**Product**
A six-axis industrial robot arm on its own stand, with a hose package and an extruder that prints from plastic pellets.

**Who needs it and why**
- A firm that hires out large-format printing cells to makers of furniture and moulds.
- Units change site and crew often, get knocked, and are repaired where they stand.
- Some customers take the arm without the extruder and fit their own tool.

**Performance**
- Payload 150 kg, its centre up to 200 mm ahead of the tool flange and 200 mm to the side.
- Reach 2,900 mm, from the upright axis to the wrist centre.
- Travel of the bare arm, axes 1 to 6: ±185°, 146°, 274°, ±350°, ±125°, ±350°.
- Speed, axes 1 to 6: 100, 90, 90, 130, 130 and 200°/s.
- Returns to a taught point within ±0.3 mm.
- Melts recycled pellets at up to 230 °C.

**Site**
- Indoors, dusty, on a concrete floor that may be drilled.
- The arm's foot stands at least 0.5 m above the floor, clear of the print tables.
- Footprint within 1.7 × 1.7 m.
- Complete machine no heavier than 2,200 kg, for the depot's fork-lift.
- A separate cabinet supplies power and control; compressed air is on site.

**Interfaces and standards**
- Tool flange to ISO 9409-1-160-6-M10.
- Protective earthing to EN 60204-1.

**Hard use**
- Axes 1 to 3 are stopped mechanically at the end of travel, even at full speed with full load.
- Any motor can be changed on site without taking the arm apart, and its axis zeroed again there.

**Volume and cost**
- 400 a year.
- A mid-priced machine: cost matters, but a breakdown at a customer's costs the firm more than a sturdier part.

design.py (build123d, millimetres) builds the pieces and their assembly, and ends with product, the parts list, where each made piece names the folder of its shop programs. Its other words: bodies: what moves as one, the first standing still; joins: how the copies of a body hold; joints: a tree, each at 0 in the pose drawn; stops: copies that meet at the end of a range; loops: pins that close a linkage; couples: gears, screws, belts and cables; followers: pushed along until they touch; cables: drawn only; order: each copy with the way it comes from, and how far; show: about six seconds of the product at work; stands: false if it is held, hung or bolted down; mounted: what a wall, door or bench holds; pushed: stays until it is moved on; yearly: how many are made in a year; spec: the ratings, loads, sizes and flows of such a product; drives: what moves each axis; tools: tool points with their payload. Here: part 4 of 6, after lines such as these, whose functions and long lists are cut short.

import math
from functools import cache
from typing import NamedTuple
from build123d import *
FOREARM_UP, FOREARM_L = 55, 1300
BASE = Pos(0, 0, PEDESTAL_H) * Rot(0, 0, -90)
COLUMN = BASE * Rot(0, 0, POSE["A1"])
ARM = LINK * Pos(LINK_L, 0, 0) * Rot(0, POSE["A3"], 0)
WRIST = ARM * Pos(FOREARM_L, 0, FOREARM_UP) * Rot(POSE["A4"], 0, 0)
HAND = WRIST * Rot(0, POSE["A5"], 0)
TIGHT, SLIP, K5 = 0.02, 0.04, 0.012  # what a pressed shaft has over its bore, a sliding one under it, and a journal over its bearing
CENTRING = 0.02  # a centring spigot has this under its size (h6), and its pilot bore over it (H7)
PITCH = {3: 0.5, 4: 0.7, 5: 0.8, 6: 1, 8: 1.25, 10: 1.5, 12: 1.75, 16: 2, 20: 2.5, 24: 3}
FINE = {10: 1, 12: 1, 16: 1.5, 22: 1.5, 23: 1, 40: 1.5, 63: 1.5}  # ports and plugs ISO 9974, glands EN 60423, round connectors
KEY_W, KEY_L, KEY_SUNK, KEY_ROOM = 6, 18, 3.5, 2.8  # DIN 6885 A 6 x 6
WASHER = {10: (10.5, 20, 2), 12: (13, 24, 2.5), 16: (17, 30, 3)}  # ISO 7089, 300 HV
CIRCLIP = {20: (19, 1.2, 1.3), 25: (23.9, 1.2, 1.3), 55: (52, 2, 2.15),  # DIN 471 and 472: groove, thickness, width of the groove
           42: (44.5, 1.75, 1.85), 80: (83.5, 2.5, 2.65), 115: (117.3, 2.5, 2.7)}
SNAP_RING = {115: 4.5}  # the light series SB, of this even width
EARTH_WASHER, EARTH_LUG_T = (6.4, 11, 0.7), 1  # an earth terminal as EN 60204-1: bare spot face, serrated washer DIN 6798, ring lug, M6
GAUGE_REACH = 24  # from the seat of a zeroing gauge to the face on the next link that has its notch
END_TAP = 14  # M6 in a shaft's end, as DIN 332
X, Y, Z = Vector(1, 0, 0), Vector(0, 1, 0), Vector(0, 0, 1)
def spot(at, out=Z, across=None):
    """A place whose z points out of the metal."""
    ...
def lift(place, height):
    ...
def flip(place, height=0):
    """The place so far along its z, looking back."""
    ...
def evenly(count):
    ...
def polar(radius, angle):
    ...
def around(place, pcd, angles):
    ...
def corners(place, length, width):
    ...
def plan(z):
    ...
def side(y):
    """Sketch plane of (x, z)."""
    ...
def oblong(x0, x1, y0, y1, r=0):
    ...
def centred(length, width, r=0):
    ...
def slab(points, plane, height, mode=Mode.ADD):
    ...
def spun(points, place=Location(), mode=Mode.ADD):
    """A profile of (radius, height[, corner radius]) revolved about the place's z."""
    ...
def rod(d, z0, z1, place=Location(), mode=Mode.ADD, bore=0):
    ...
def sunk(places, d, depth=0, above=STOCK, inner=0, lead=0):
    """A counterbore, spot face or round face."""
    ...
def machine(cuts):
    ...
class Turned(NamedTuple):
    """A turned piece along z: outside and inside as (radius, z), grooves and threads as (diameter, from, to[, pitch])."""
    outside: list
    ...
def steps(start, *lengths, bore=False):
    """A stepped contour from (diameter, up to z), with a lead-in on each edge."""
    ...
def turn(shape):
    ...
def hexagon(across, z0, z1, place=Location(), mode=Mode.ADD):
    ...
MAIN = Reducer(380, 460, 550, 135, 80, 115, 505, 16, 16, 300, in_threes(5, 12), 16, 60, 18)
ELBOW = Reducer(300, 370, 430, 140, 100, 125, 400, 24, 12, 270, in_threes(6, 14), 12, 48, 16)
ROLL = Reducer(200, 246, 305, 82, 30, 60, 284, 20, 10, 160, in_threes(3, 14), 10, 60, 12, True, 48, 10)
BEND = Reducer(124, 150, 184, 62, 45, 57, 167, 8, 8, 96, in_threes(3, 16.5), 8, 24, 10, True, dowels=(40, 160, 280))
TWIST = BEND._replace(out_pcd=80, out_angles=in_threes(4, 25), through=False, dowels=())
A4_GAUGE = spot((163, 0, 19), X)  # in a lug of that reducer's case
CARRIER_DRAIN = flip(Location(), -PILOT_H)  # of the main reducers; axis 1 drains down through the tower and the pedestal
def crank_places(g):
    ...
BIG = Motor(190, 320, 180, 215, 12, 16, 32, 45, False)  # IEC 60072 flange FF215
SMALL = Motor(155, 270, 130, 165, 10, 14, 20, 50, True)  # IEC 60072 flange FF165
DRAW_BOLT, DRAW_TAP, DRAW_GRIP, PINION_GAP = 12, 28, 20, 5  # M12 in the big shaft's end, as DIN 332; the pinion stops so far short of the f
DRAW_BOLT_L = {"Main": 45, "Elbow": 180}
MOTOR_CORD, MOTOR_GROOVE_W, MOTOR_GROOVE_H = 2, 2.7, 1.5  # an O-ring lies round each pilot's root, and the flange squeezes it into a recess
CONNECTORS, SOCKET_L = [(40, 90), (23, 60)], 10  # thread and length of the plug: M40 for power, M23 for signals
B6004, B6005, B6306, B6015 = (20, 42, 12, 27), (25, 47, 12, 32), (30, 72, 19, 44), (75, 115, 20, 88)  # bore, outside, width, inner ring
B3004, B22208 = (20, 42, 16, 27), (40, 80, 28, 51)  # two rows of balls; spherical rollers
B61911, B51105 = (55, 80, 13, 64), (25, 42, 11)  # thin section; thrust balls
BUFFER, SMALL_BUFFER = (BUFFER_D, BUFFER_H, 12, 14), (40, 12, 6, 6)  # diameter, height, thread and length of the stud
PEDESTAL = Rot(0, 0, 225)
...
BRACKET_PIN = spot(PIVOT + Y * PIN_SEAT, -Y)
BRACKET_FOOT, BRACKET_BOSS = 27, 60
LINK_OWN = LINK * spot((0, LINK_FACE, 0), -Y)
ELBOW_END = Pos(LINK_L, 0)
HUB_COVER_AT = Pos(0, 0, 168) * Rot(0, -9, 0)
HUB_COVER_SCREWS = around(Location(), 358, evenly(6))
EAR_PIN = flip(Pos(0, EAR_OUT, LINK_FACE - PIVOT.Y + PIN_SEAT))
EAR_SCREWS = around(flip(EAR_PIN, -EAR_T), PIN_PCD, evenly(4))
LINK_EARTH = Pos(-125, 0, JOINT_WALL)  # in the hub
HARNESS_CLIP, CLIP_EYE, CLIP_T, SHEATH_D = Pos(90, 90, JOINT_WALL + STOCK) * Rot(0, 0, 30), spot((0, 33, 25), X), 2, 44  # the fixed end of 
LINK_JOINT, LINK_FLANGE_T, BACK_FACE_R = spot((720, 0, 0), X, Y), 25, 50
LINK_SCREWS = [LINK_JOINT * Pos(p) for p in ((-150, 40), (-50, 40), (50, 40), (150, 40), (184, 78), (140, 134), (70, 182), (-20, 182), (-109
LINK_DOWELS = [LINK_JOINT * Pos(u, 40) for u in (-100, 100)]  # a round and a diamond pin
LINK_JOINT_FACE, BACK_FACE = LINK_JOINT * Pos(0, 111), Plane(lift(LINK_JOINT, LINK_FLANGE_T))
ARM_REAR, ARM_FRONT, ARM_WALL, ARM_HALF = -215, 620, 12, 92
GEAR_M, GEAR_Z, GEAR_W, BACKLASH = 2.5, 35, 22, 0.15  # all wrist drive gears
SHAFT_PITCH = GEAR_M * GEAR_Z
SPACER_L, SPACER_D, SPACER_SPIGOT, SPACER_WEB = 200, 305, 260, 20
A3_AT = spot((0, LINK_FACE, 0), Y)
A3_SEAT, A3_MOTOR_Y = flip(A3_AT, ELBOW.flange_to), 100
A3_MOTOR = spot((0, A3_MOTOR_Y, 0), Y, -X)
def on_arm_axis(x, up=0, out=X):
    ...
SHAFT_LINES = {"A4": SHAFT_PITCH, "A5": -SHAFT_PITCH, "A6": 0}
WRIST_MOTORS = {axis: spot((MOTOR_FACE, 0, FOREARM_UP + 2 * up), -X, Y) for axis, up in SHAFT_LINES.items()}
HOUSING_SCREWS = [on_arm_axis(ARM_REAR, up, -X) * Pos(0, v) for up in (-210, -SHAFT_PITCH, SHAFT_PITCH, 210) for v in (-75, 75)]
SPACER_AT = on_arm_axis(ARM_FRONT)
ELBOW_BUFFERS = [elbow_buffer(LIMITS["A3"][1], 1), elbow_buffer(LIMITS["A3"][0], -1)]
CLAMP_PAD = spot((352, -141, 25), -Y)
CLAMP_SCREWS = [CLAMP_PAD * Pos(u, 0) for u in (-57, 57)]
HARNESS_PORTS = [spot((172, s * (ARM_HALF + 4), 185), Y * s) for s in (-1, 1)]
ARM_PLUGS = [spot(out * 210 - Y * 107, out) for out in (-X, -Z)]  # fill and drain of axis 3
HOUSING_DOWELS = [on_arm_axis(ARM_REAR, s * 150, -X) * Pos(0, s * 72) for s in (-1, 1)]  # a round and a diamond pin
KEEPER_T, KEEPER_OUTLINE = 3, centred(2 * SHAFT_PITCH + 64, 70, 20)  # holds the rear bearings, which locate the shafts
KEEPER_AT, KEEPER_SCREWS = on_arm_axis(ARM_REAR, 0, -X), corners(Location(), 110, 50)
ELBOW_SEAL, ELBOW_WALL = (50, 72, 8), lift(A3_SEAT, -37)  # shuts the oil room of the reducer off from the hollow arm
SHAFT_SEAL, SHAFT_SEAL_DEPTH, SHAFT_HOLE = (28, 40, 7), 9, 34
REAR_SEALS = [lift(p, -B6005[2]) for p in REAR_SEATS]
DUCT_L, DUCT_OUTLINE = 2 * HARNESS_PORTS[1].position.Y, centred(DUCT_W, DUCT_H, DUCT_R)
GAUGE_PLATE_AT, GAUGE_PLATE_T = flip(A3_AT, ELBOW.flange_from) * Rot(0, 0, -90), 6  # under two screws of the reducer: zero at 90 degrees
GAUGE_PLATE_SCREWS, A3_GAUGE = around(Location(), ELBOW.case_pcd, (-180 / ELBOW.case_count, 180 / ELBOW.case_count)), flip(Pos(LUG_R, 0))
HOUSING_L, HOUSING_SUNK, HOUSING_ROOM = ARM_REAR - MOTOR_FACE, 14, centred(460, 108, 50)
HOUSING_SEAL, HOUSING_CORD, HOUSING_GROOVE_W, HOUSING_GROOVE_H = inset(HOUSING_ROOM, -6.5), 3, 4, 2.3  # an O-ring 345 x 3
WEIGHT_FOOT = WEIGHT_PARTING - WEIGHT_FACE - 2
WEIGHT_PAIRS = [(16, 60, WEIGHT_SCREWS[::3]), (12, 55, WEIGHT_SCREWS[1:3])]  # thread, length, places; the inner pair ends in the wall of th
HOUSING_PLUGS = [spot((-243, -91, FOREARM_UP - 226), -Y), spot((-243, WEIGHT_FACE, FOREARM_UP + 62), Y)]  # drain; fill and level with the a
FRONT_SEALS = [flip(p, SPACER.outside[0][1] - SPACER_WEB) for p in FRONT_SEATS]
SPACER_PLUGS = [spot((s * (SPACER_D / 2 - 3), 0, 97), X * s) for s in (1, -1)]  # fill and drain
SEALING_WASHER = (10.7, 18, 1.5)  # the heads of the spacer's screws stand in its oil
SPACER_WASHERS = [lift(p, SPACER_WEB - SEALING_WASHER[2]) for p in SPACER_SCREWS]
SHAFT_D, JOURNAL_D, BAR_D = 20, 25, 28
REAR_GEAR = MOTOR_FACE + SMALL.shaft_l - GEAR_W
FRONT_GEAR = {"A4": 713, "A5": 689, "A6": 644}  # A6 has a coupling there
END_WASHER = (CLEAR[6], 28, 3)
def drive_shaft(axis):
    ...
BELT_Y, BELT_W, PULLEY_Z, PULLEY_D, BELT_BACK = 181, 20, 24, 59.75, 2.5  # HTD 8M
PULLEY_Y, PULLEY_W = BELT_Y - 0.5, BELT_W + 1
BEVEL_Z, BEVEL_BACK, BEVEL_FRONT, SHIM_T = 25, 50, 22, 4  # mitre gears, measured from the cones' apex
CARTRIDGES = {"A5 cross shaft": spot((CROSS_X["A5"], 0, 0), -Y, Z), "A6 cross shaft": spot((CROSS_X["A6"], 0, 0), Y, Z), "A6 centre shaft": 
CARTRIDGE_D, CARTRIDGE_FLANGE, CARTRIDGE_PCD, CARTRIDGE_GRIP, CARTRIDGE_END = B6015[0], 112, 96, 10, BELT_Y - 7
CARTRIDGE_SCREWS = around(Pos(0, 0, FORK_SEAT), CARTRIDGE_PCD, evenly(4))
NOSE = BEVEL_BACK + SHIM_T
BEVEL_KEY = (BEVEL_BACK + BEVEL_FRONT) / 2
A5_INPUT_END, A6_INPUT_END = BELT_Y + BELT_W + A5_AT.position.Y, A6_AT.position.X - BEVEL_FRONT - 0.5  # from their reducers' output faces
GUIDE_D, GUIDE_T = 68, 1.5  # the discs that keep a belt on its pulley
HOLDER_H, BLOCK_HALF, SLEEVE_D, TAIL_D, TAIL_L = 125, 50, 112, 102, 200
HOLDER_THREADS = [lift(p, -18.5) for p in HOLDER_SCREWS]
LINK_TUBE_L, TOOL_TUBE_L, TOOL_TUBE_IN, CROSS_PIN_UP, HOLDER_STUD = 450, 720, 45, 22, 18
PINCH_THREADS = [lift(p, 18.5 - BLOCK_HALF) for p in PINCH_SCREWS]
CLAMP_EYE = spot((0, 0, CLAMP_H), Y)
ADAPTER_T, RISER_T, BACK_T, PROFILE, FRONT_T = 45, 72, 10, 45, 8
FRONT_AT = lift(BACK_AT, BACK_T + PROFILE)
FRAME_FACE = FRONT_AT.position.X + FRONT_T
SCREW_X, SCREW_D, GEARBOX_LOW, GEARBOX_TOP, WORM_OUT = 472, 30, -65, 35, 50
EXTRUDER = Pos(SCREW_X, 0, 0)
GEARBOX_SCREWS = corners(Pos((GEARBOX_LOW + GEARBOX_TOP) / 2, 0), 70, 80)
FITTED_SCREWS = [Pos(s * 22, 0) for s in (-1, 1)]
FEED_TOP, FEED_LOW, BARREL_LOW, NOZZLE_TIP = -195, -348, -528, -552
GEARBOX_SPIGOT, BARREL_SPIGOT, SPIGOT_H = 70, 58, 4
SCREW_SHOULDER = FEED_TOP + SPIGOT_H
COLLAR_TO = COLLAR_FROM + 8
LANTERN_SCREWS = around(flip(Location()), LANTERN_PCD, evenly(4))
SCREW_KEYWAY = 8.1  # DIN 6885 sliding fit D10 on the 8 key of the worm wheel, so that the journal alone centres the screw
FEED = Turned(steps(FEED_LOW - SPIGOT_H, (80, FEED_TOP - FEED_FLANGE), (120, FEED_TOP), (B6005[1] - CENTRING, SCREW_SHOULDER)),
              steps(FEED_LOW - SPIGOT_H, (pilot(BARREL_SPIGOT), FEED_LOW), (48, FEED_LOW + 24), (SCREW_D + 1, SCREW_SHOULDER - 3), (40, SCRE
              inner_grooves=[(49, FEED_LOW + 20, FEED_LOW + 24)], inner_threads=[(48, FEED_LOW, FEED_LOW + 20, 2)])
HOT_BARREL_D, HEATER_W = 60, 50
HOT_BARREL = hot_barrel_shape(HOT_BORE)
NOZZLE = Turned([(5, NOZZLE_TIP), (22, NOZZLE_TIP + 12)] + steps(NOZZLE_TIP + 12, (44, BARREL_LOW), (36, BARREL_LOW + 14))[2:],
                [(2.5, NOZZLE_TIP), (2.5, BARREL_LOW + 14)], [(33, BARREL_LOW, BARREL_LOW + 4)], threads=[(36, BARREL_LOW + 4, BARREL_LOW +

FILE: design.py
def make_extruder_screw():
    """Three turns feed, 6 deep; three compress."""
    tip, lead, turns, feed_root, metering_root = BARREL_LOW + 20, 30, 8, 18, 26
    with BuildPart() as part:
        with BuildSketch(plan(tip), mode=Mode.PRIVATE) as section:
            Circle(SCREW_D / 2)
            Polygon((0, 0), polar(SCREW_D, -25), polar(SCREW_D, 25), align=None, mode=Mode.INTERSECT)
            Circle(feed_root / 2 - 1)
        flight = Solid.extrude_linear_with_rotation(section.sketch.face(), (0, 0, tip), Z * lead / 2, 180)
        add([Pos(0, 0, k * lead / 2) * Rot(0, 0, 180 * k) * flight for k in range(2 * turns)], clean=False)
        root = [(1, tip - 7), (metering_root / 2, tip + 1), (metering_root / 2, tip + 2 * lead + 1), (feed_root / 2, tip + 5 * lead + 1), (feed_root / 2, tip + turns * lead)]
        turn(Turned(root + steps(tip + turns * lead, (SCREW_D + 0.2, SCREW_SHOULDER), (JOURNAL_D + K5, COLLAR_TO + B51105[2]), (JOURNAL_D - CENTRING, GEARBOX_TOP),
                                 (16, GEARBOX_TOP + 80))))
        slab(oblong(JOURNAL_D / 2 - 4, JOURNAL_D, -SCREW_KEYWAY / 2, SCREW_KEYWAY / 2), plan(GEARBOX_LOW), 110, Mode.SUBTRACT)
    return part.part


def make_band_heater():
    with BuildPart() as part:
        rod(HOT_BARREL_D + 10, 0, HEATER_W, bore=HOT_BARREL_D)
        slab(oblong(HOT_BARREL_D / 2 + 3, HOT_BARREL_D / 2 + 18, -12, 12, 3), plan(8), HEATER_W - 16)  # clamp and terminals
        for z in (15, HEATER_W - 15):  # clamp screws
            rod(8, -17, 17, spot((HOT_BARREL_D / 2 + 13, 0, z), Y))
        slab(oblong(0, HOT_BARREL_D / 2 + 8, -1, 1), Plane.XY, HEATER_W, Mode.SUBTRACT)
    return part.part


WORM_AT = spot((WORM_OUT, 0, (GEARBOX_LOW + GEARBOX_TOP) / 2), Y)


def make_worm_gearbox():
    with BuildPart() as part:
        slab(oblong(FRAME_FACE - SCREW_X, 92, -62, 62, 8), plan(GEARBOX_LOW), GEARBOX_TOP - GEARBOX_LOW)
        for z in range(GEARBOX_LOW + 22, GEARBOX_TOP - 20, 14):  # cooling ribs
            for groove in (oblong(84, 95, -48, 48), oblong(-45, 5, -65, -54), oblong(-45, 5, 54, 65)):
                slab(groove, plan(z), 8, Mode.SUBTRACT)
        rod(66, -68, -60, WORM_AT, bore=36)
        spun([(0, 60), (36, 60), (36, 88), (70, 92), (70, 102), (0, 102)], WORM_AT)
        turn(Turned(steps(GEARBOX_LOW - SPIGOT_H, (GEARBOX_SPIGOT - CENTRING, GEARBOX_LOW + 1))))
        spun([(0, GEARBOX_LOW - SPIGOT_H), (19, GEARBOX_LOW - SPIGOT_H), (19, -28), (40, -28), (40, -2), (19, -2), (19, GEARBOX_TOP), (0, GEARBOX_TOP)], mode=Mode.SUBTRACT)
        rod(50, -69, -65, WORM_AT, Mode.SUBTRACT)  # cap of the worm's bearing
        spare = corners(flip(WORM_AT, -62), 66, 80) + corners(spot((92, 0, WORM_AT.position.Z), X), 82, 90)  # holes for other mountings
        machine(sunk(GEARBOX_THREADS, 8, 16, 0) + sunk(spare, 8.5, 10, 0))
    return part.part


GEARBOX_THREADS = [EXTRUDER.inverse() * FRONT_AT * flip(p, FRONT_T) for p in GEARBOX_SCREWS] + [Pos(0, 0, GEARBOX_LOW) * p for p in LANTERN_SCREWS]


def make_worm_wheel():
    with BuildPart() as part:
        turn(Turned(steps(GEARBOX_LOW + 1, (38 - SLIP, -27.9), (78, -2.1), (38 - SLIP, GEARBOX_TOP)), steps(GEARBOX_LOW + 1, (JOURNAL_D + SLIP, GEARBOX_TOP), bore=True)))
        slab(oblong(JOURNAL_D / 2 - 3.8, JOURNAL_D / 2 + 2, -3.98, 3.98), plan(GEARBOX_LOW + 15), 70)
    return part.part


def make_extruder_motor():
    with BuildPart() as part:
        spun([(0, 102), (70, 102), (70, 114), (62, 118), (62, 300), (74, 300), (74, 375, 18), (0, 375)])
        with BuildSketch(plan(125)):
            with PolarLocations(66, 20):
                Rectangle(14, 4)
        extrude(amount=170)
        slab(oblong(-48, 48, -128, -55, 8), plan(140), 105)  # terminal box
        slab(oblong(-51, 51, 137, 248, 8), side(-116), 14)  # its lid
        for screw in corners(spot((0, -130, 192.5), -Y), 84, 92):
            rod(8, 0, 3, screw)
        gland = spot((48, -92, 205), X)
        hexagon(27, 0, 8, gland)
        rod(24, 8, 22, gland, bore=10)
    return part.part


def make_fitted_box(high, wide, deep):
    """Controller, supply or relay, screwed on from behind."""
    with BuildPart() as part:
        slab(centred(high, wide, 4), Plane.XY, deep)
        slab(oblong(0.05 * high, 0.4 * high, -0.36 * wide, 0.36 * wide), plan(deep), -2, Mode.SUBTRACT)
        with Locations((-0.22 * high, 0, deep)), GridLocations(0.2 * high, 0.4 * wide, 2, 2):
            Cylinder(6, 4)
        machine(sunk([flip(p) for p in FITTED_SCREWS], 6, 12, 0))
    return part.part


def make_air_filter():
    with BuildPart() as part:
        slab(centred(70, 50, 4), Plane.XY, 40)
        spun([(0, -85), (22, -85), (22, -50), (56, -45, 8), (56, 15, 8), (42, 22), (37, 205, 8), (24, 205), (24, 197), (0, 197)], spot((0, -25, 72), Y))
        machine(sunk([flip(p) for p in FITTED_SCREWS], 6, 12, 0))
    return part.part


# ---------------------------------------------------------------- parts list
ORANGE, BLACK, STEEL, ZINC, ALLOY = "#f4691c paint", "#17171a paint", "steel", "zinc steel", "aluminium"
IRON, CAST_AL, AL = "ductile iron", "aluminium A356", "aluminium 6061-T6"
MILD, S355, C45, CRMO, GEAR_STEEL = "mild steel S235", "structural steel S355", "steel C45", "alloy steel 42CrMo4", "case-hardening steel 16MnCr5"
PIECES, PLACES, PLUGS, BODIES, JOINS = {}, {}, {}, {"base": []}, []


def made(material, finish, *names):
    PIECES.update({name: {"folder": name.lower().replace(" ", "_"), "material": material, "finish": finish} for name in names})


def bought(name, sold_as, finish, grams, material=STEEL, **more):
    PIECES[name] = {"bought": sold_as, "finish": finish, "material": material, "grams": grams, **more}


def threads(places, d, length, male=False, pitch=None):
    return [{"male": male, "d": d, "pitch": pitch or PITCH[d], "from": list(p.position), "to": list(lift(p, -length).position)} for p in places]


def stud(d, length, pitches=PITCH):
    return threads([Location()], d, length, True, pitches[d])


made(MILD, ORANGE, "Pedestal top", "Pedestal foot", "Pedestal leg", "Pedestal rib", "Pedestal beam", "Pedestal pad", "Pedestal upstand", "Slot cover", "Hub cover", "Gauge plate")
made(IRON, ORANGE, "Base frame", "Stop channel", "Column", "Balancer bracket")
made(CAST_AL, ORANGE, "Link arm", "Link arm head", "Forearm", "Motor housing", "Spacer", "Wrist body", "Wrist cover", "Swing housing")
made(AL, ORANGE, "Column plate", "Tool adapter")
made("cast iron", BLACK, "Counterweight")
made(CAST_AL, BLACK, "Connector box", "Resolver box")
made(MILD, BLACK, "Drum", "Harness tray", "Notch plate", "Guard gusset", "Guard shelf", "Guard post", "Box lid", "Socket lid", "Holder angle", "Tube foot", "Tube stay",
     "Socket stay", "Socket tube", "Link tube", "Arm tube", "Tool tube")
made(MILD, ZINC, "End washer", "Inner belt guide", "Outer belt guide", "Bearing keeper")
made(S355, ZINC, "Stop dog", "Stop plate")
made(S355, BLACK, "Balancer barrel", "Balancer bottom", "Cylinder eye", "Manifold", "Rod eye")
made(C45, STEEL, "Pin retainer", "Coupling", "Bevel cartridge", "Throat cartridge", "A6 cartridge", "Roll bearing cap", "Bevel shim", "Pulley sleeve", "A5 tube shaft", "A6 inner shaft",
     "Thrust collar")
made(C45, "chrome", "Piston rod")
made(IRON, STEEL, "Piston", "Balancer gland")
made(CRMO, STEEL, "Balancer pin", "A4 drive shaft", "A5 drive shaft", "A6 drive shaft", "Cross shaft")
made(CRMO, ORANGE, "Tool flange")
made(GEAR_STEEL, STEEL, "Spur gear", "A4 gear", "A5 gear")
made(AL, ALLOY, "Pulley", "Gear cap", "Tool back plate", "Tool front plate", "Bearing lantern")
made(AL, BLACK, "Tool riser")
made("aluminium 6063-T6", ALLOY, "Cam rail", "Tool profile", "Harness duct")
made(MILD, "#6f8f6c paint", "Feed housing", "Air pipe")
made(MILD, "#d9cd5a paint", "Inlet pipe")
made(CRMO, "blackened steel", "Extruder barrel")
made("brass C360", "brass", "Nozzle")
made("HDPE", "#efebdd plastic", "Stop block", "Hopper")
made("acetal (POM)", "black plastic", "Thrust washer")
made("rubber NBR", "black rubber", "Lid gasket")
made("FR4", "green plastic", "Resolver board")
for name, shape in (("Piston rod", PISTON_ROD), ("Balancer barrel", BARREL), ("Balancer gland", GLAND), ("Feed housing", FEED), ("Extruder barrel", HOT_BARREL), ("Nozzle", NOZZLE)):
    PIECES[name]["threads"] = [t for male, cut in ((True, shape.threads), (False, shape.inner_threads)) for d, z0, z1, pitch in cut for t in threads([Pos(0, 0, z1)], d, z1 - z0, male, pitch)]

for name, place, d, length in (("Piston", PISTON_CUTS[0].place, 24, PISTON_H), ("Rod eye", ROD_EYE_CUTS[-1].place, 24, 25)):
    PIECES[name]["threads"] = threads([place], d, length)

REDUCERS = {  # size: data, sold as, kg, finish of the case
    "Main": (MAIN, "cycloidal reducer size 700, 7,000 Nm, with main bearings", 100, BLACK),
    "Elbow": (ELBOW, "cycloidal reducer size 500, 5,000 Nm, with main bearings", 57, ORANGE),
    "Roll": (ROLL, "hollow cycloidal reducer size 120, 1,200 Nm, with main bearings and gauge lug", 20, ORANGE),
    "Wrist": (BEND, "cycloidal reducer size 80, 800 Nm, with main bearings", 7.5, STEEL)}
CARRIERS = {  # size, data, grams of the input gear
    "Main carrier": ("Main", MAIN, 950), "Elbow carrier": ("Elbow", ELBOW, 1850), "Roll carrier": ("Roll", ROLL, 1400), "A5 carrier": ("Wrist", BEND, 180), "A6 carrier": ("Wrist", TWIST, 470)}
for size, (_, sold_as, kg, finish) in REDUCERS.items():
    for part_name, share in (("pin ring", 320), ("front disc", 50), ("rear disc", 50), ("crank", 30), ("output bearing", 35)):
        bought(f"{size} {part_name}", sold_as, finish if part_name == "pin ring" else STEEL, share * kg)
    for part_name, share in (("output seal", 2), ("spigot seal", 0.2)):
        bought(f"{size} {part_name}", sold_as, "black rubber", share * kg, "rubber FKM")
for name, (size, g, grams) in CARRIERS.items():
    _, sold_as, kg, _ = REDUCERS[size]
    bought(name, sold_as, STEEL, 385 * kg, threads=[] if g.through else threads(g.out_holes(flip(Location())), g.out_screw, 2 * g.out_screw))
    bought(name.replace("carrier", "input gear"), sold_as, STEEL, grams)
for size, m, sold_as, kg in (("Main", BIG, "AC servo motor 600 V 6 kW 32 Nm with 24 V brake, resolver and oil-tight flange", 25),
                             ("Wrist", SMALL, "AC servo motor 600 V 2.8 kW 11 Nm with 24 V brake, resolver and oil-tight flange", 12)):
    bought(f"{size} motor case", sold_as, BLACK, 230 * kg, ALLOY, threads=[t for s, (d, _) in zip(m.sockets(), CONNECTORS) for t in threads([lift(s, SOCKET_L)], d, SOCKET_L, True, FINE[d])])
    for part_name, finish, share in (("stator", "copper", 410), ("rotor", STEEL, 220), ("brake", "blackened steel", 100), ("resolver", "copper", 10), ("bearing", STEEL, 15)):
        bought(f"{size} motor {part_name}", sold_as, finish, share * kg)
    bought(f"{size} motor seal", f"O-ring {m.pilot}x{MOTOR_CORD}", "black rubber", 3, "rubber FKM")
for name, end in (("Wrist motor rotor", flip(Location(), -SMALL.shaft_l)), ("A5 input gear", Pos(0, 0, A5_INPUT_END)), ("A6 input gear", Pos(0, 0, A6_INPUT_END))):
    PIECES[name]["threads"] = threads([end], 6, END_TAP)
PIECES["Main motor rotor"]["threads"] = threads([flip(Location(), -BIG.shaft_l)], DRAW_BOLT, DRAW_TAP)
PIECES["Main carrier"]["threads"] += threads([CARRIER_DRAIN], 16, 14, pitch=FINE[16])
PIECES["Roll pin ring"]["threads"] = threads([A4_GAUGE], 10, 18, pitch=FINE[10])
for ring in ("inner", "outer"):
    PIECES.update({f"Bearing {size} {ring}": {"bought": f"BEARING {size}"} for size in (6004, 6005)})
    bought(f"Bearing 6306 {ring}", "ball bearing 6306-2RS", STEEL, 90 if ring == "inner" else 260)
    bought(f"Bearing 3004 {ring}", "two-row angular ball bearing 3004-2RS, 20x42x16", STEEL, 45)
    bought(f"Bearing 22208 {ring}", "sealed spherical roller bearing 22208-2RS, 40x80x28, greased for life, 90 kN", STEEL, 170 if ring == "inner" else 400)
    bought(f"Bearing 6015 {ring}", "ball bearing 6015-2RS", STEEL, 200 if ring == "inner" else 440)
    bought(f"Bearing 61911 {ring}", "ball bearing 61911, 55x80x13, 16 kN", STEEL, 60 if ring == "inner" else 130)
    bought(f"Bearing 51105 {ring}", "thrust ball bearing 51105, 25x42x11, 18 kN, 39 kN static", STEEL, 28)  # shaft washer with the balls; housing washer
PIECES.update({"Base bolt": {"bought": "ISO4017 M24x90", "finish": ORANGE}, "Base washer": {"bought": "ISO7089 M24", "finish": ORANGE}, "Dowel": {"bought": "ISO2338 10x20"},
               "Cross pin": {"bought": "ISO2338 10x70"}, "End screw": {"bought": "ISO7380 M6x12"}, "Holder nut": {"bought": "ISO4032 M12"}, "Tube nut": {"bought": "ISO4032 M10"},
               "Earth screw": {"bought": "ISO4762 M6x12", "finish": ZINC}, "Gland seal": {"bought": "ORING 80x2"}, "Base pin": {"bought": "ISO2338 16x40"}, "Stop screw": {"bought": "ISO10642 M8x40"},
               **{f"Washer M{d}": {"bought": f"ISO7089 M{d}"} for d in WASHER}})
for d, (groove, thickness, _) in CIRCLIP.items():
    series, grams = ("SB", d * SNAP_RING[d] * thickness / 42) if d in SNAP_RING else ("DIN 471" if groove < d else "DIN 472", d * d / 300)
    bought(f"Circlip {d}", f"circlip {series} {d}x{thickness}", "blackened steel", round(grams, 1), "spring steel", flexible=True)
for name, sold_as, grams in (("Piston seal", "hydraulic U-cup piston seal 80x70x7", 8), ("Rod seal", "hydraulic U-cup rod seal 40x50x7", 5), ("Rod wiper", "rod wiper 40x48x4", 2)):
    bought(name, sold_as, "#2a5db0 plastic", grams, "TPU")
bought("Piston guide", "guide strip 6 x 1.5, bronze-filled PTFE", "#6b5a3c plastic", 7, "PTFE", flexible=True)
bought("Rod guide", "guide strip 15 x 1.5, bronze-filled PTFE", "#6b5a3c plastic", 9, "PTFE", flexible=True)
bought("Back-up ring", "back-up ring 80.8 x 84 x 1.4, PTFE, scarf cut", "white plastic", 1.2, "PTFE", flexible=True)
bought("Diamond pin", "hardened diamond locating pin 16 x 40", STEEL, 50)
bought("Small diamond pin", "hardened diamond locating pin 10 x 20", STEEL, 10)
bought("Spring pin", "slotted spring pin ISO 8752 10 x 20, heavy duty, 35 kN in single shear", "blackened steel", 7, "spring steel")
bought("Floor anchor", "bonded anchor M20 with nut and washer", ORANGE, 240)
bought("Needle bearing", "needle roller bearing HK 3012", STEEL, 23)
bought("Key", "parallel key DIN 6885 A 6x6x18", STEEL, 5)
bought("A5 belt", "toothed belt HTD 848-8M-20", "black rubber", 95, "rubber CR")
bought("A6 belt", "toothed belt HTD 688-8M-20", "black rubber", 77, "rubber CR")
bought("Tension roller", "eccentric belt tension roller 62 with sealed bearing", STEEL, 420)
bought("Motor coupling", "curved-tooth gear coupling size 24, 20 Nm, 60 Nm peak, bores 20 with keyway and set screws", STEEL, 330)
bought("Bevel gear", "hardened mitre gear, module 2.5, 25 teeth, bore 20", STEEL, 370)
bought("Tube bevel gear", "hardened mitre gear, module 2.5, 25 teeth, bore 30", STEEL, 300)
bought("Input seal", "radial shaft seal 25x35x5", "black rubber", 5, "rubber FKM")
bought("Elbow seal", "radial shaft seal 50x72x8", "black rubber", 28, "rubber FKM")
bought("Shaft seal", "radial shaft seal 28x40x7", "black rubber", 8, "rubber FKM")
bought("Tube seal", "radial shaft seal 30x48x8", "black rubber", 14, "rubber FKM")
bought("Inner shaft seal", "radial shaft seal 20x26x4", "black rubber", 2, "rubber FKM")
bought("Housing seal", "O-ring 345x3", "black rubber", 14, "rubber FKM")
bought("Sealing washer", "bonded sealing washer M10, 10.7 x 18 x 1.5, steel with an FKM lip", ZINC, 2)  # drawn as one ring
bought("Sealing cap", "sealing cap 42x7", "black rubber", 12, "rubber NBR")
bought("Buffer", "polyurethane buffer 60x40 with M12 stud", "#e0661f plastic", 190, "TPU", threads=stud(*BUFFER[2:]))
bought("Wrist buffer", "rubber buffer 40x12 with M6 stud", "black rubber", 30, "rubber NR", threads=stud(*SMALL_BUFFER[2:]))
bought("Oil plug", "screw plug M16x1.5 with seal", ORANGE, 25, threads=stud(16, 10, FINE))
bought("Gallery plug", "high-pressure screw plug M16x1.5 with seal", "blackened steel", 35, threads=stud(16, PLUG_THREAD, FINE))
bought("Gauge cartridge", "zeroing gauge cartridge M10x1 with sprung feeler and cap", ORANGE, 45, threads=stud(10, 10, FINE))
bought("Accumulator", "diaphragm accumulator 2.8 l 210 bar, nitrogen, M22x1.5 with seal", BLACK, 6000, threads=stud(22, PLUG_THREAD, FINE))
bought("Pressure gauge", "pressure gauge 160 bar on a swivelling stem M10x1 with seal", "stainless steel", 380, threads=stud(10, 10, FINE))
bought("Filling valve", "hydraulic filling valve M16x1.5 with seal and cap", "brass", 220, threads=stud(16, PLUG_THREAD, FINE))
bought("Test coupling", "hydraulic test and bleed coupling M16x1.5 with seal and cap", ZINC, 75, threads=stud(16, 8, FINE))
bought("Weld union", "weld-on hydraulic hose union, bore 14, with nut", BLACK, 130, MILD)
bought("Breather", "sintered breather M10x1", "brass", 12, "brass", threads=stud(10, 10, FINE))
for (name, sold_as, grams), (d, _) in zip((("Motor plug", "keyed M40 power plug 630 V 70 A with brake contacts", 420), ("Resolver plug", "keyed M23 signal plug, 12 poles, shielded", 110)), CONNECTORS):
    bought(name, sold_as, "nickel", grams, "zinc", threads=threads([flip(Location())], d, SOCKET_L + 1, pitch=FINE[d]))
bought("Motor socket", "keyed panel socket X30, 32 poles, 690 V 70 A", "nickel", 420, "zinc")
bought("Data socket", "keyed panel socket X31, 12 poles, 24 V", "nickel", 90, "zinc")
bought("Tool socket", "keyed hybrid panel socket, 400 V 10 A with earth, signal and air contacts", "nickel", 90, "zinc")
bought("Signal socket", "keyed M12 panel socket, 12 poles, shielded, M16x1.5, with lead to the board", "nickel", 20, "brass",
       threads=stud(16, GLAND_STUD, FINE) + threads([Pos(0, 0, SIGNAL_HEX + SOCKET_L)], 12, SOCKET_L, True, FINE[12]))
bought("Signal plug", "keyed M12 signal plug, 12 poles, shielded", "nickel", 30, "zinc", threads=threads([flip(Location())], 12, SOCKET_L + 1, pitch=FINE[12]))
bought("Earth washer", "serrated lock washer DIN 6798 A 6.4", ZINC, 0.4, "spring steel")
bought("Earth lug", "angled crimp ring terminal M6, tinned", "nickel", 3, "copper")
bought("Harness clip", "rubber-lined cable clip DIN 3016 44 x 20", ZINC, 40)
bought("Line coupling", "screw-in tail M16x1.5 for hose or conduit", "nickel", 20, "brass", threads=stud(16, GLAND_STUD, FINE))
bought("Grommet", "slit rubber grommet 70", "black rubber", 25, "rubber EPDM")
bought("Harness bush", "slit push-in rubber cable bush 67 x 47", "#e0661f plastic", 28, "rubber EPDM")
bought("Conduit gland", "split conduit gland M63x1.5 with strain relief", "black plastic", 120, "PA6", threads=stud(CONDUIT_THREAD, 18, FINE))
bought("Gland nut", "split lock nut M63x1.5", "black plastic", 14, "PA6", threads=threads([Pos(0, 0, 7)], CONDUIT_THREAD, 7, pitch=FINE[CONDUIT_THREAD]))
bought("Conduit clamp", "two-part conduit clamp 90", ORANGE, 450, "PA6")
bought("Conduit cuff", "rubber conduit cuff 82", "black rubber", 150, "rubber EPDM")
for name, finish in (("Tube clamp", "#3fa53c plastic"), ("Link tube clamp", "black plastic")):
    bought(name, "hose package tube clamp 50", finish, 900, "PA6", threads=threads([Pos(0, 0, BLOCK_HALF)], 12, HOLDER_STUD + 2) + threads(PINCH_THREADS, 10, 34))
bought("Hose holder", "hose package clamp ring 112", "#3fa53c plastic", 1100, "PA6", threads=stud(12, HOLDER_STUD) + threads(HOLDER_THREADS, 8, 20))
bought("Tube cap", "ribbed end plug for tube 50", "black rubber", 25, "rubber EPDM")
bought("Hose sleeve", "hose package ball sleeve", "#d9a514 plastic", 450, "TPU")
bought("Sleeve clip", "worm-drive hose clip 90 to 110", "stainless steel", 55, "stainless steel")
GEAR_MOTOR = "worm gear motor 400 V 0.37 kW, gearbox 30 to 1"
bought("Worm gearbox", GEAR_MOTOR, ALLOY, 2600, ALLOY, threads=threads(GEARBOX_THREADS, 8, 16))
bought("Worm wheel", GEAR_MOTOR, "bronze", 900)
bought("Extruder motor", GEAR_MOTOR, "#7f8ca3 paint", 6200, ALLOY)
bought("Extruder screw", "nitrided extruder screw 30", STEEL, 1900)
bought("Band heater", "clamp band heater 230 V 350 W with thermocouple and thermal fuse", "#b39a84 paint", 220, "stainless steel")
bought("Air elbow", "weld-on pipe bend 26 x 3", "#6f8f6c paint", 185, MILD)
bought("Pipe union", "weld-on hose union 35 with nut", "blackened steel", 240, MILD)
bought("Profile cap", "end cap for profile 45 x 45", "black plastic", 9, "PA6")
bought("Hopper clip", "worm-drive hose clip 32 to 50", "stainless steel", 22, "stainless steel")
for name, sold_as, finish, grams in (("Temperature controller", "temperature controller 230 V", "black plastic", 450), ("Heater supply", "terminal box 230 V with 6 A fuse", "black plastic", 600),
                                     ("Heater relay", "solid-state relay 230 V 10 A", "white plastic", 200), ("Air filter", "compressed-air filter regulator", "#0c6b42 plastic", 900)):
    bought(name, sold_as, finish, grams, "PC", threads=threads([flip(p) for p in FITTED_SCREWS], 6, 12))


# ---------------------------------------------------------------- where each copy goes, in the order of assembly
def copies(piece, body, *places):
    first = len(PLACES.setdefault(piece, []))
    PLACES[piece] += places
    names = [f"{piece}-{first + k + 1}" for k in range(len(places))]
    BODIES.setdefault(body, []).extend(names)
    return names


def way(place, local=Z):
    return list((place * Pos(local)).position - place.position)


def step(names, place, travel, local=Z):
    return {"put": names, "from": way(place, local), "travel": travel}


def put(piece, body, places, travel=60, local=Z, joined=None, by="press"):
    """One step for each place; the copy comes in along its own z, or along `local`."""
    places = places if isinstance(places, list) else [places]
    names = copies(piece, body, *places)
    if joined:
        JOINS.extend([name, joined, by] for name in names)
    return [step([name], place, travel, local) for name, place in zip(names, places)]


def last(piece):
    return f"{piece}-{len(PLACES[piece])}"


def screws(d, length, body, frame, places, height=0, painted=False, travel=None):
    """Class 10.9, set with thread locker and tightened to torque."""
    name = f"{'Painted screw' if painted else 'Screw'} M{d}x{length}"
    PIECES[name] = {"bought": f"ISO4762 M{d}x{length}", "finish": ORANGE if painted else "blackened steel"}
    places = [frame * lift(p, height) for p in places]
    return [step(copies(name, body, *places), places[0], travel or length + 5)]


def aside(name, steps_aside, place, travel, local=Z):
    return [{"group": name, "steps": steps_aside}, step(["@" + name], place, travel, local)]


def by_path(steps_made, place, *moves):
    return [{"put": steps_made[0]["put"], "path": [way(place, Vector(move)) for move in moves]}]


def key(body, shaft, d, z):
    return put("Key", body, shaft * spot((d / 2 - KEY_SUNK, 0, z), X, Z), 8)


def end_screw(body, face, travel=20, washer="End washer"):
    """Holds a wheel against its shaft's shoulder."""
    return put(washer, body, face, travel) + put("End screw", body, lift(face, END_WASHER[2] if washer == "End washer" else GUIDE_T), travel)


def bearing(size, place, shaft_body, shaft, seat_body, seat, travel=60, local=Z):
    inner, outer = copies(f"Bearing {size} inner", shaft_body, place) + copies(f"Bearing {size} outer", seat_body, place)
    JOINS.extend([[inner, shaft, "press"]] + [[outer, seat, "press"]] * bool(seat))
    return [step([inner, outer], place, travel, local)]


def circlip(d, body, face, owner, travel=30):
    return put(f"Circlip {d}", body, face, travel, Z, owner, "snap")


def washered(d, length, body, frame, places, painted=False, travel=None):
    """Screws on hard washers, where the heads would sink into cast aluminium."""
    return ([step(copies(f"Washer M{d}", body, *[frame * p for p in places]), frame * places[0], travel or length)]
            + screws(d, length, body, frame, places, WASHER[d][2], painted, travel))


def conduit_gland(body, face, wall):
    return put("Conduit gland", body, face, 25) + put("Gland nut", body, flip(face, -wall), 20)


def earth_terminal(body, face):
    """Its screw holds nothing else, and has no thread locker."""
    lug = lift(face, EARTH_WASHER[2])
    return put("Earth washer", body, face, 20) + put("Earth lug", body, lug, 20) + put("Earth screw", body, lift(lug, EARTH_LUG_T), 20)


def reducer(size, carrier, case_body, case, out_body, out, travel=160, local=-Z):
    """Its pinion comes loose with it."""
    g = REDUCERS[size][0]
    names = (copies(f"{size} pin ring", case_body, case) + copies(f"{size} output seal", case_body, lift(case, 4.3)) + copies(f"{size} spigot seal", case_body, lift(case, g.seal().z))
             + copies(f"{size} output bearing", case_body, *[lift(case, f * g.height + 0.05) for f in (0.15, 0.77)])
             + copies(f"{carrier} carrier", out_body, out) + copies(f"{size} crank", out_body, *[out * p for p in crank_places(g)])
             + copies(f"{size} front disc", out_body, lift(out, 0.32 * g.height)) + copies(f"{size} rear disc", out_body, lift(out, 0.53 * g.height)))
    return [step(names, case, travel, local)]


def motor(axis, body, place, rotor):
    m, size = (BIG, "Main") if axis in ("A1", "A2", "A3") else (SMALL, "Wrist")
    names = [n for part in ("case", "stator", "brake", "resolver") for n in copies(f"{size} motor {part}", body, place)]
    names += copies(f"{size} motor bearing", body, lift(place, 8), lift(place, 0.78 * m.length)) + copies(f"{size} motor rotor", f"{axis} rotor", rotor)
    fitting = [step(names, place, 70)] + put(f"{size} motor seal", body, lift(place, -MOTOR_GROOVE_H / 2), 10, -Z)
    if m is BIG:
        pinion, seat = ("Elbow", A3_MOTOR_Y - LINK_FACE) if axis == "A3" else ("Main", MOTOR_SEAT)
        fitting += (put(f"{pinion} input gear", f"{axis} rotor", lift(rotor, -seat), 50, -Z, last("Main motor rotor"))
                    + screws(DRAW_BOLT, DRAW_BOLT_L[pinion], f"{axis} rotor", rotor, [flip(Location(), DRAW_GRIP - m.shaft_l)], DRAW_BOLT_L[pinion]))
    else:
        fitting += key(f"{axis} rotor", rotor, m.shaft, GEAR_W / 2 - m.shaft_l)
        if axis != "A6":
            fitting += put("Spur gear", f"{axis} rotor", lift(rotor, -m.shaft_l), 30, -Z, last("Wrist motor rotor")) + end_screw(f"{axis} rotor", flip(rotor, -m.shaft_l))
    fitting = aside(f"{axis} motor", fitting, place, 100)
    if axis == "A3":  # its pinion passes midway between two drive shafts
        fitting[1:] = by_path(fitting[1:], ARM, (0, 50, 0), (0, 0, FOREARM_UP - SHAFT_PITCH / 2), (0, 190, 0))
    PLUGS[axis] = [place * socket for socket in m.sockets()]
    return fitting + screws(m.screw, 35 if m is BIG else 30, body, place, m.holes(Location()), m.flange) + put("Motor plug", body, PLUGS[axis][0], 14) + put("Resolver plug", body, PLUGS[axis][1], 14)


def pedestal():
    order = []
    for leg in LEGS:
        order += put("Pedestal foot", "base", PEDESTAL * leg)
        order += put("Pedestal leg", "base", PEDESTAL * lift(leg, PLATE_T), joined=last("Pedestal foot"), by="weld")
        order += put("Pedestal rib", "base", PEDESTAL * leg * spot((LEG_D / 2, RIB_T / 2, PLATE_T), -Y), 40, X, last("Pedestal leg"), "weld")
    beam = Pos(BEAM_FROM) * Rot(0, 0, 180 - BEAM_MITRE)
    for turned, legs in ((Rot(), (1, 2)), (Rot(0, 180, 0), (3, 2)), (Rot(0, 0, 180), (3, 4)), (Rot(180, 0, 0), (1, 4))):
        name, = copies("Pedestal beam", "base", lift(PEDESTAL, TOP_Z - BEAM_H / 2) * turned * beam)
        JOINS.extend([name, f"Pedestal leg-{k}", "weld"] for k in legs)
        order.append(step([name], PEDESTAL, 200))
    order += put("Pedestal top", "base", lift(PEDESTAL, TOP_Z))
    JOINS.extend(["Pedestal top-1", f"Pedestal {piece}-{k}", "weld"] for k in (1, 2, 3, 4) for piece in ("leg", "beam"))
    return (order + put("Pedestal pad", "base", [BASE * lift(b, -PAD_T) for b in BLOCKS], joined="Pedestal top-1", by="weld")
            + put("Pedestal upstand", "base", PEDESTAL * spot((-RIB_T / 2, 0, TOP_Z + PLATE_T), X, Y), 40, Y, "Pedestal top-1", "weld")
            + put("Floor anchor", "base", [PEDESTAL * leg * p for leg in LEGS for p in ANCHORS]))


def box_lid(lid, body, box):
    return put("Lid gasket", body, lift(box, BOX_H)) + lid + screws(6, 16, body, box, LID_SCREWS, GASKET_SQUEEZED + BOX_LID_T)


def base():
    guard, box, lid = BASE * GUARD_AT, BASE * INLET_BOX, BASE * lift(INLET_BOX, LID_Z)
    drum = (put("Drum", "base", BASE) + put("Harness tray", "base", lift(BASE, TRAY_Z), 70, -Z, "Drum-1", "weld")
            + put("Notch plate", "base", BASE * lift(A1_NOTCH_AT, FOOT_Z - GAUGE_REACH - NOTCH_PLATE_T), 30, X, "Drum-1", "weld")
            + put("Guard gusset", "base", guard * spot((0, GUSSET_T / 2, 0), -Y), 40, X, "Drum-1", "weld")
            + put("Guard shelf", "base", lift(guard, SHELF_Z), joined="Guard gusset-1", by="weld")
            + put("Guard post", "base", [guard * lift(p, SHELF_Z + SHELF_T) for p in POSTS], joined="Guard shelf-1", by="weld")
            + put("Guard shelf", "base", lift(guard, SHELF_Z + SHELF_T + POST_H)))
    JOINS.extend(["Guard shelf-2", f"Guard post-{k}", "weld"] for k in (1, 2, 3))
    drum = aside("drum", drum, BASE, 520)
    drum[-1]["turn"] = {"at": list(BASE.position), "axis": way(BASE), "angle": -TRAY_GAP_AT}
    stop = put("Stop block", "stop block", BASE * A1_AT * Pos(0, 0, CHANNEL_FLOOR))
    for face in STOP_FACES:
        face = PLACES["Stop block"][0] * face
        stop += put("Stop plate", "stop block", lift(face, -STOP_PLATE_T), 20) + put("Stop screw", "stop block", lift(face, -0.55), 45)
    sockets = (put("Socket lid", "base", lid) + [s for use, (at, _) in zip(("Motor", "Data", "Tool"), INLETS) for s in put(f"{use} socket", "base", lid * at, 50, -Z)]
               + screws(4, 8, "base", lid, [flip(p, -BOX_LID_T) for p in INLET_SCREWS], 4) + earth_terminal("base", lid * LID_EARTH))
    round_pin, diamond_pin = [BASE * lift(spot(pin.position, Z, pin.position), -20) for pin in BASE_PINS]
    return (put("Base pin", "base", round_pin, 30, Z, "Pedestal pad-1") + put("Diamond pin", "base", diamond_pin, 30, Z, "Pedestal pad-3")
            + put("Base frame", "base", BASE) + put("Base washer", "base", [BASE * p for p in BASE_BOLTS], 90) + put("Base bolt", "base", [BASE * lift(p, 4) for p in BASE_BOLTS], 170)
            + drum + [s for p in DRUM_SCREWS for s in screws(8, 16, "base", BASE, [p], DRUM_T)]
            + put("Stop channel", "base", BASE * A1_AT, 160) + screws(16, 45, "base", BASE * A1_AT, CHANNEL_SCREWS, CHANNEL_GRIP, travel=140) + aside("stop", stop, BASE, 120)
            + aside("inlet", put("Connector box", "base", box) + conduit_gland("base", flip(box), BOX_FLOOR), box, 60) + screws(6, 20, "base", box, FLOOR_SCREWS)
            + earth_terminal("base", box * BASE_EARTH) + earth_terminal("base", box * BOX_EARTH)
            + box_lid(aside("sockets", sockets, lid, 60), "base", box) + put("Line coupling", "base", [box * p for p in TOOL_GLANDS], 15))


def column():
    a1, a2, box, cover = COLUMN * A1_AT, COLUMN * A2_AT, COLUMN * RESOLVER_BOX, COLUMN * SLOT_COVER_AT
    turntable = (put("Column", "column", COLUMN) + put("Column plate", "column", COLUMN, 80, -Z) + screws(10, 35, "column", COLUMN, TABLE_SCREWS, TABLE_T)
                 + put("Cam rail", "column", lift(COLUMN, TABLE_Z - RAIL_H / 2), 80, -Z) + screws(6, 30, "column", COLUMN, RAIL_SCREWS, FOOT_Z, True)
                 + put("Stop dog", "column", COLUMN * DOG_AT, 40, X) + screws(16, 60, "column", COLUMN * DOG_AT, DOG_SCREWS, DOG_GRIP)
                 + reducer("Main", "Main", "column", a1, "base", BASE * A1_AT) + screws(16, 60, "column", a1, MAIN.case_holes(flip(Location(), MAIN.flange_from))))
    return (aside("column", turntable, COLUMN, 200) + screws(16, 60, "base", BASE, MAIN.out_holes(flip(A1_AT, -JOINT_WALL))) + put("Oil plug", "base", BASE * A1_AT * CARRIER_DRAIN, 20)
            + put("Oil plug", "column", [COLUMN * p for p in COLUMN_PLUGS], 20) + motor("A1", "column", COLUMN * A1_MOTOR, lift(a1, MOTOR_SEAT))
            + reducer("Main", "Main", "column", a2, "link arm", flip(LINK_OWN), 320) + put("Oil plug", "link arm", flip(LINK_OWN) * CARRIER_DRAIN, 20)
            + screws(16, 60, "column", a2, MAIN.case_holes(flip(Location(), MAIN.flange_from)), travel=260)
            + motor("A2", "column", COLUMN * A2_MOTOR, lift(a2, MOTOR_SEAT)) + put("Buffer", "column", [COLUMN * p for p in SHOULDER_BUFFERS], 18)
            + put("Gauge cartridge", "column", [COLUMN * A1_GAUGE, COLUMN * A2_GAUGE], 25)
            + put("Balancer bracket", "column", COLUMN, 30) + screws(16, 45, "column", COLUMN, BRACKET_SCREWS, BRACKET_FOOT)
            + put("Resolver box", "column", box) + screws(6, 20, "column", box, FLOOR_SCREWS) + put("Resolver board", "column", lift(box, BOARD_Z), 90)
            + screws(3, 8, "column", box, BOARD_SCREWS, BOARD_T) + put("Signal socket", "column", [box * p for p in GLANDS], 15)
            + put("Signal plug", "column", [box * lift(p, SIGNAL_HEX) for p in GLANDS], 14) + box_lid(put("Box lid", "column", lift(box, LID_Z)), "column", box)
            + aside("slot cover", put("Slot cover", "column", cover) + conduit_gland("column", flip(cover), LID_T), cover, 60)
            + screws(6, 12, "column", cover, SLOT_COVER_SCREWS, LID_T))


def link_arm():
    cover = LINK_OWN * HUB_COVER_AT
    round_pin, diamond_pin = [LINK_OWN * lift(p, -10) for p in LINK_DOWELS]
    halves = (put("Link arm", "link arm", LINK_OWN) + put("Dowel", "link arm", round_pin, 20, Z, "Link arm-1") + put("Small diamond pin", "link arm", diamond_pin, 20, Z, "Link arm-1")
              + put("Link arm head", "link arm", LINK_OWN, 40, X))
    for place in LINK_SCREWS:  # they go in through the mouth
        _, y, z = LINK_JOINT_FACE.position - place.position
        for fitted in washered(12, 50, "link arm", LINK_OWN, [lift(place, LINK_FLANGE_T)]):
            halves += by_path([fitted], LINK_OWN, (54, 0, 0), (0, y, z), (170, 0, 0), (0, 0, 150))
    return (aside("link", halves, LINK_OWN, 120) + washered(16, 60, "link arm", LINK_OWN, MAIN.out_holes(Pos(0, 0, JOINT_WALL)))
            + earth_terminal("link arm", LINK_OWN * LINK_EARTH) + put("Harness clip", "link arm", LINK_OWN * HARNESS_CLIP, 20) + screws(6, 12, "link arm", LINK_OWN, [HARNESS_CLIP], CLIP_T)
            + put("Hub cover", "link arm", cover) + screws(6, 12, "link arm", cover, HUB_COVER_SCREWS, LID_T, True) + put("Grommet", "link arm", cover, 20, Z, "Hub cover-1", "snap")
            + washered(12, 60, "link arm", LINK_OWN, EAR_SCREWS, True))

def pivot(eye, eye_body, place, pin_body, pin):
    """An eye's bearing, and the pin that it swings on."""
    fitted = put("Balancer pin", pin_body, pin) + put("Thrust washer", pin_body, lift(pin, PIN_SEAT - EYE_ROOM))
    return (bearing(22208, lift(place, EYE_SHOULDER), pin_body, last("Balancer pin"), eye_body, eye, 40) + circlip(B22208[1], eye_body, lift(place, EYE_W - EYE_SHOULDER), eye)
            + aside(f"{pin_body} pin", fitted, pin, 60, -Z) + put("Thrust washer", pin_body, lift(pin, PIN_SEAT + EYE_ROOM - THRUST_WASHER[2]), 20)
            + put("Pin retainer", pin_body, pin, 20) + screws(10, 35, pin_body, pin, [Location()], RETAINER_TOP))


def guide_strip(name, body, place, owner):
    return [{"put": put(name, body, place, joined=owner, by="snap")[0]["put"], "in_place": "wound"}]


def counterbalance():
    end, manifold, gland = lift(BALANCER, BALANCER_L), BALANCER * MANIFOLD_AT, lift(BALANCER, CYLINDER_TO)
    eye, piston = spot((0, -EYE_W / 2, 0), Y, Z), lift(end, PISTON_FROM)
    plunger = (put("Piston rod", "rod", end) + put("Piston", "rod", piston, 40, -Z, "Piston rod-1", "glue")  # thread locker, which also seals the thread
               + put("Piston seal", "rod", lift(piston, PISTON_SEAL_Z), 30, -Z, "Piston-1", "snap")  # stretched into its groove
               + [s for z in PISTON_GUIDES for s in guide_strip("Piston guide", "rod", lift(piston, z), "Piston-1")])
    seals = (put("Balancer gland", "cylinder", gland) + guide_strip("Rod guide", "cylinder", lift(gland, ROD_GUIDE_Z), "Balancer gland-1")
             + put("Rod seal", "cylinder", flip(gland, ROD_SEAL_Z), 30, -Z, "Balancer gland-1", "snap") + put("Rod wiper", "cylinder", lift(gland, WIPER_Z), 15, Z, "Balancer gland-1", "snap")
             + guide_strip("Back-up ring", "cylinder", lift(gland, BACK_UP_Z), "Balancer gland-1")
             + put("Gland seal", "cylinder", lift(gland, GLAND_SEAL_Z), 25, -Z, "Balancer gland-1", "snap"))
    unit = (put("Balancer barrel", "cylinder", BALANCER * BARREL_AT) + put("Balancer bottom", "cylinder", BALANCER, 20, -Z, "Balancer barrel-1", "weld")
            + put("Cylinder eye", "cylinder", BALANCER * eye, 20, -X, "Balancer bottom-1", "weld") + put("Manifold", "cylinder", manifold, 40, X, "Balancer barrel-1", "weld")
            + put("Weld union", "cylinder", manifold * HOSE_PORT, 15, Z, "Manifold-1", "weld") + put("Weld union", "cylinder", BALANCER * BARREL_AT * OIL_PORT, 15, Z, "Balancer barrel-1", "weld")
            + aside("plunger", plunger, BALANCER, 160) + aside("gland", seals, BALANCER, 400) + put("Rod eye", "rod", end * eye, 40, X, "Piston rod-1", "glue")
            + put("Breather", "cylinder", BALANCER * BREATHER, 15)
            + pivot("Cylinder eye-1", "cylinder", BALANCER * eye, "column", COLUMN * BRACKET_PIN) + pivot("Rod eye-1", "rod", end * eye, "link arm", LINK_OWN * EAR_PIN)
            + put("Gallery plug", "cylinder", [manifold * p for p in GALLERIES[1:]], 20) + put("Accumulator", "cylinder", [manifold * p for p in ACCUMULATORS], 20)
            + put("Filling valve", "cylinder", manifold * GALLERIES[0], 20) + put("Test coupling", "cylinder", [manifold * p for p in TEST_PORTS], 15)
            + put("Pressure gauge", "cylinder", manifold * GAUGE_PORT, 15))
    return aside("counterbalance", unit, COLUMN, 200, -Y) + screws(12, 75, "column", COLUMN, around(flip(BRACKET_PIN, -BRACKET_BOSS), PIN_PCD, evenly(4)))


def forearm():
    a3, spacer, lines = ARM * A3_AT, ARM * SPACER_AT, {axis: ARM * on_arm_axis(0, up) for axis, up in SHAFT_LINES.items()}
    turns_with = {"A4": "A4 shaft", "A5": "A5 shaft", "A6": "A6 rotor"}
    plate = ARM * GAUGE_PLATE_AT
    elbow = (put("Forearm", "forearm", ARM) + put("Elbow seal", "forearm", ARM * lift(ELBOW_WALL, -ELBOW_SEAL[2] - 1), 60, Z, "Forearm-1")
             + reducer("Elbow", "Elbow", "forearm", a3, "link arm", flip(LINK_OWN * ELBOW_END), 260)
             + screws(12, 45, "forearm", plate, ELBOW.case_holes(Location())[1:-1], 0, True)
             + put("Gauge plate", "forearm", plate, 110) + screws(12, 50, "forearm", plate, GAUGE_PLATE_SCREWS, GAUGE_PLATE_T, True)
             + put("Gauge cartridge", "forearm", plate * A3_GAUGE, 22) + put("Buffer", "forearm", [ARM * p for p in ELBOW_BUFFERS], 18))
    order = aside("elbow", elbow, a3, 100) + washered(12, 55, "link arm", LINK_OWN, ELBOW.out_holes(lift(ELBOW_END, JOINT_WALL)), True, 200)
    order += put("Shaft seal", "forearm", [ARM * lift(p, -SHAFT_SEAL_DEPTH) for p in REAR_SEALS], 30, Z, "Forearm-1")
    for axis, line in lines.items():
        order += put(f"{axis} drive shaft", turns_with[axis], line, 950)
    sealed = put("Spacer", "forearm", spacer) + put("Shaft seal", "forearm", [spacer * flip(p, SHAFT_SEAL[2] - SHAFT_SEAL_DEPTH) for p in FRONT_SEALS], 30, -Z, "Spacer-1")
    order += aside("spacer", sealed, spacer, 160) + [step(copies("Sealing washer", "forearm", *[spacer * p for p in SPACER_WASHERS]), spacer, 45)]
    order += screws(10, 45, "forearm", spacer, SPACER_WASHERS, SEALING_WASHER[2])
    for axis, line in lines.items():
        body, shaft = turns_with[axis], f"{axis} drive shaft-1"
        order += bearing(6005, lift(line, ARM_REAR), body, shaft, "forearm", "Forearm-1", 70, -Z) + circlip(JOURNAL_D, body, flip(line, ARM_REAR), shaft, 60)
        order += bearing(6005, lift(line, ARM_FRONT + SPACER_WEB - B6005[2]), body, shaft, "forearm", None, 220)
        order += circlip(JOURNAL_D, body, lift(line, ARM_FRONT + SPACER_WEB), shaft, 220)
    order += put("Bearing keeper", "forearm", ARM * KEEPER_AT) + screws(6, 12, "forearm", ARM * KEEPER_AT, KEEPER_SCREWS, KEEPER_T)
    for axis, line in lines.items():
        body, shaft = turns_with[axis], f"{axis} drive shaft-1"
        order += [s for seat in drive_shaft(axis)[1][:2] for s in key(body, line, SHAFT_D, seat.place.position.Z)]
        if axis == "A6":
            order += put("Motor coupling", body, flip(line, REAR_GEAR + 2 * GEAR_W), 40, Z, shaft) + put("Coupling", body, lift(line, FRONT_GEAR[axis]), 200, Z, shaft)
        else:
            order += put("Spur gear", body, lift(line, REAR_GEAR), 40, -Z, shaft) + end_screw(body, flip(line, REAR_GEAR))
            order += by_path(put("Spur gear", body, lift(line, FRONT_GEAR[axis]), joined=shaft), line, (0, 0, 738 - FRONT_GEAR[axis]), (-SHAFT_LINES[axis] / 4, 0, 0), (0, 0, 100))
            order += end_screw(body, lift(line, FRONT_GEAR[axis] + GEAR_W), 130)
    housing = put("Motor housing", "forearm", ARM) + put("Housing seal", "forearm", ARM * on_arm_axis(ARM_REAR - HOUSING_GROOVE_H / 2), 10)
    round_pin, diamond_pin = [ARM * lift(spot(p.position, -X, p.position - KEEPER_AT.position), -10) for p in HOUSING_DOWELS]
    return (order + put("Dowel", "forearm", round_pin, 20, Z, "Forearm-1") + put("Small diamond pin", "forearm", diamond_pin, 20, Z, "Forearm-1")
            + aside("motor housing", housing, ARM, 80, -X) + washered(10, 80, "forearm", ARM, [lift(p, HOUSING_L - HOUSING_SUNK) for p in HOUSING_SCREWS])
            + motor("A3", "forearm", ARM * A3_MOTOR, lift(a3, A3_MOTOR_Y - LINK_FACE))
            + put("Harness duct", "forearm", ARM * lift(HARNESS_PORTS[0], -DUCT_L), 200, Z, "Forearm-1", "glue")
            + put("Harness bush", "forearm", [ARM * p for p in HARNESS_PORTS], 20, Z, "Harness duct-1")
            + put("Oil plug", "forearm", [ARM * p for p in ARM_PLUGS + HOUSING_PLUGS] + [spacer * p for p in SPACER_PLUGS], 20)
            + put("Conduit clamp", "forearm", ARM * CLAMP_PAD) + put("Conduit cuff", "forearm", ARM * CLAMP_PAD * CLAMP_EYE, 50, -Z, "Conduit clamp-1", "clamp")
            + screws(8, 90, "forearm", ARM, CLAMP_SCREWS, 76, True))


def wrist_motors():
    """They follow the wrist, so that the drive shafts can be turned by hand while its gears and key find their mates."""
    return ([s for axis, seat in WRIST_MOTORS.items() for s in motor(axis, "forearm", ARM * seat, ARM * spot(seat.position, -X, Z))]
            + put("Counterweight", "forearm", ARM, 260, Y) + [s for d, length, pair in WEIGHT_PAIRS for s in screws(d, length, "forearm", ARM, pair, WEIGHT_FOOT)])


def pulley(body, at, shaft):
    return (put("Pulley sleeve", body, at) + put("Inner belt guide", body, lift(at, PULLEY_Y - GUIDE_T), 30)
            + key(body, at, SHAFT_D, BELT_Y + BELT_W / 2) + put("Pulley", body, lift(at, PULLEY_Y), 30, Z, shaft))


def cartridge(body):
    """A bevel gear on its shaft and bearings, built aside and pushed into the wrist body."""
    seat = WRIST * CARTRIDGES[body]
    at = HAND * CARTRIDGES[body] if body == "A6 centre shaft" else seat
    unit = put("Bevel cartridge", "wrist", seat) + put("Cross shaft", body, at, 120)
    shaft, housing = last("Cross shaft"), last("Bevel cartridge")
    unit += (bearing(6004, lift(at, NOSE), body, shaft, "wrist", housing, 60, -Z) + bearing(6004, lift(at, CARTRIDGE_END - B6004[2]), body, shaft, "wrist", housing, 80)
             + put("Bevel shim", body, lift(at, BEVEL_BACK), 40, -Z) + key(body, at, SHAFT_D, BEVEL_KEY) + put("Bevel gear", body, at, 40, -Z, shaft) + end_screw(body, flip(at, BEVEL_FRONT))
             + pulley(body, at, shaft))
    return aside(body, unit, at, 150) + screws(6, 20, "wrist", seat, CARTRIDGE_SCREWS, CARTRIDGE_GRIP)
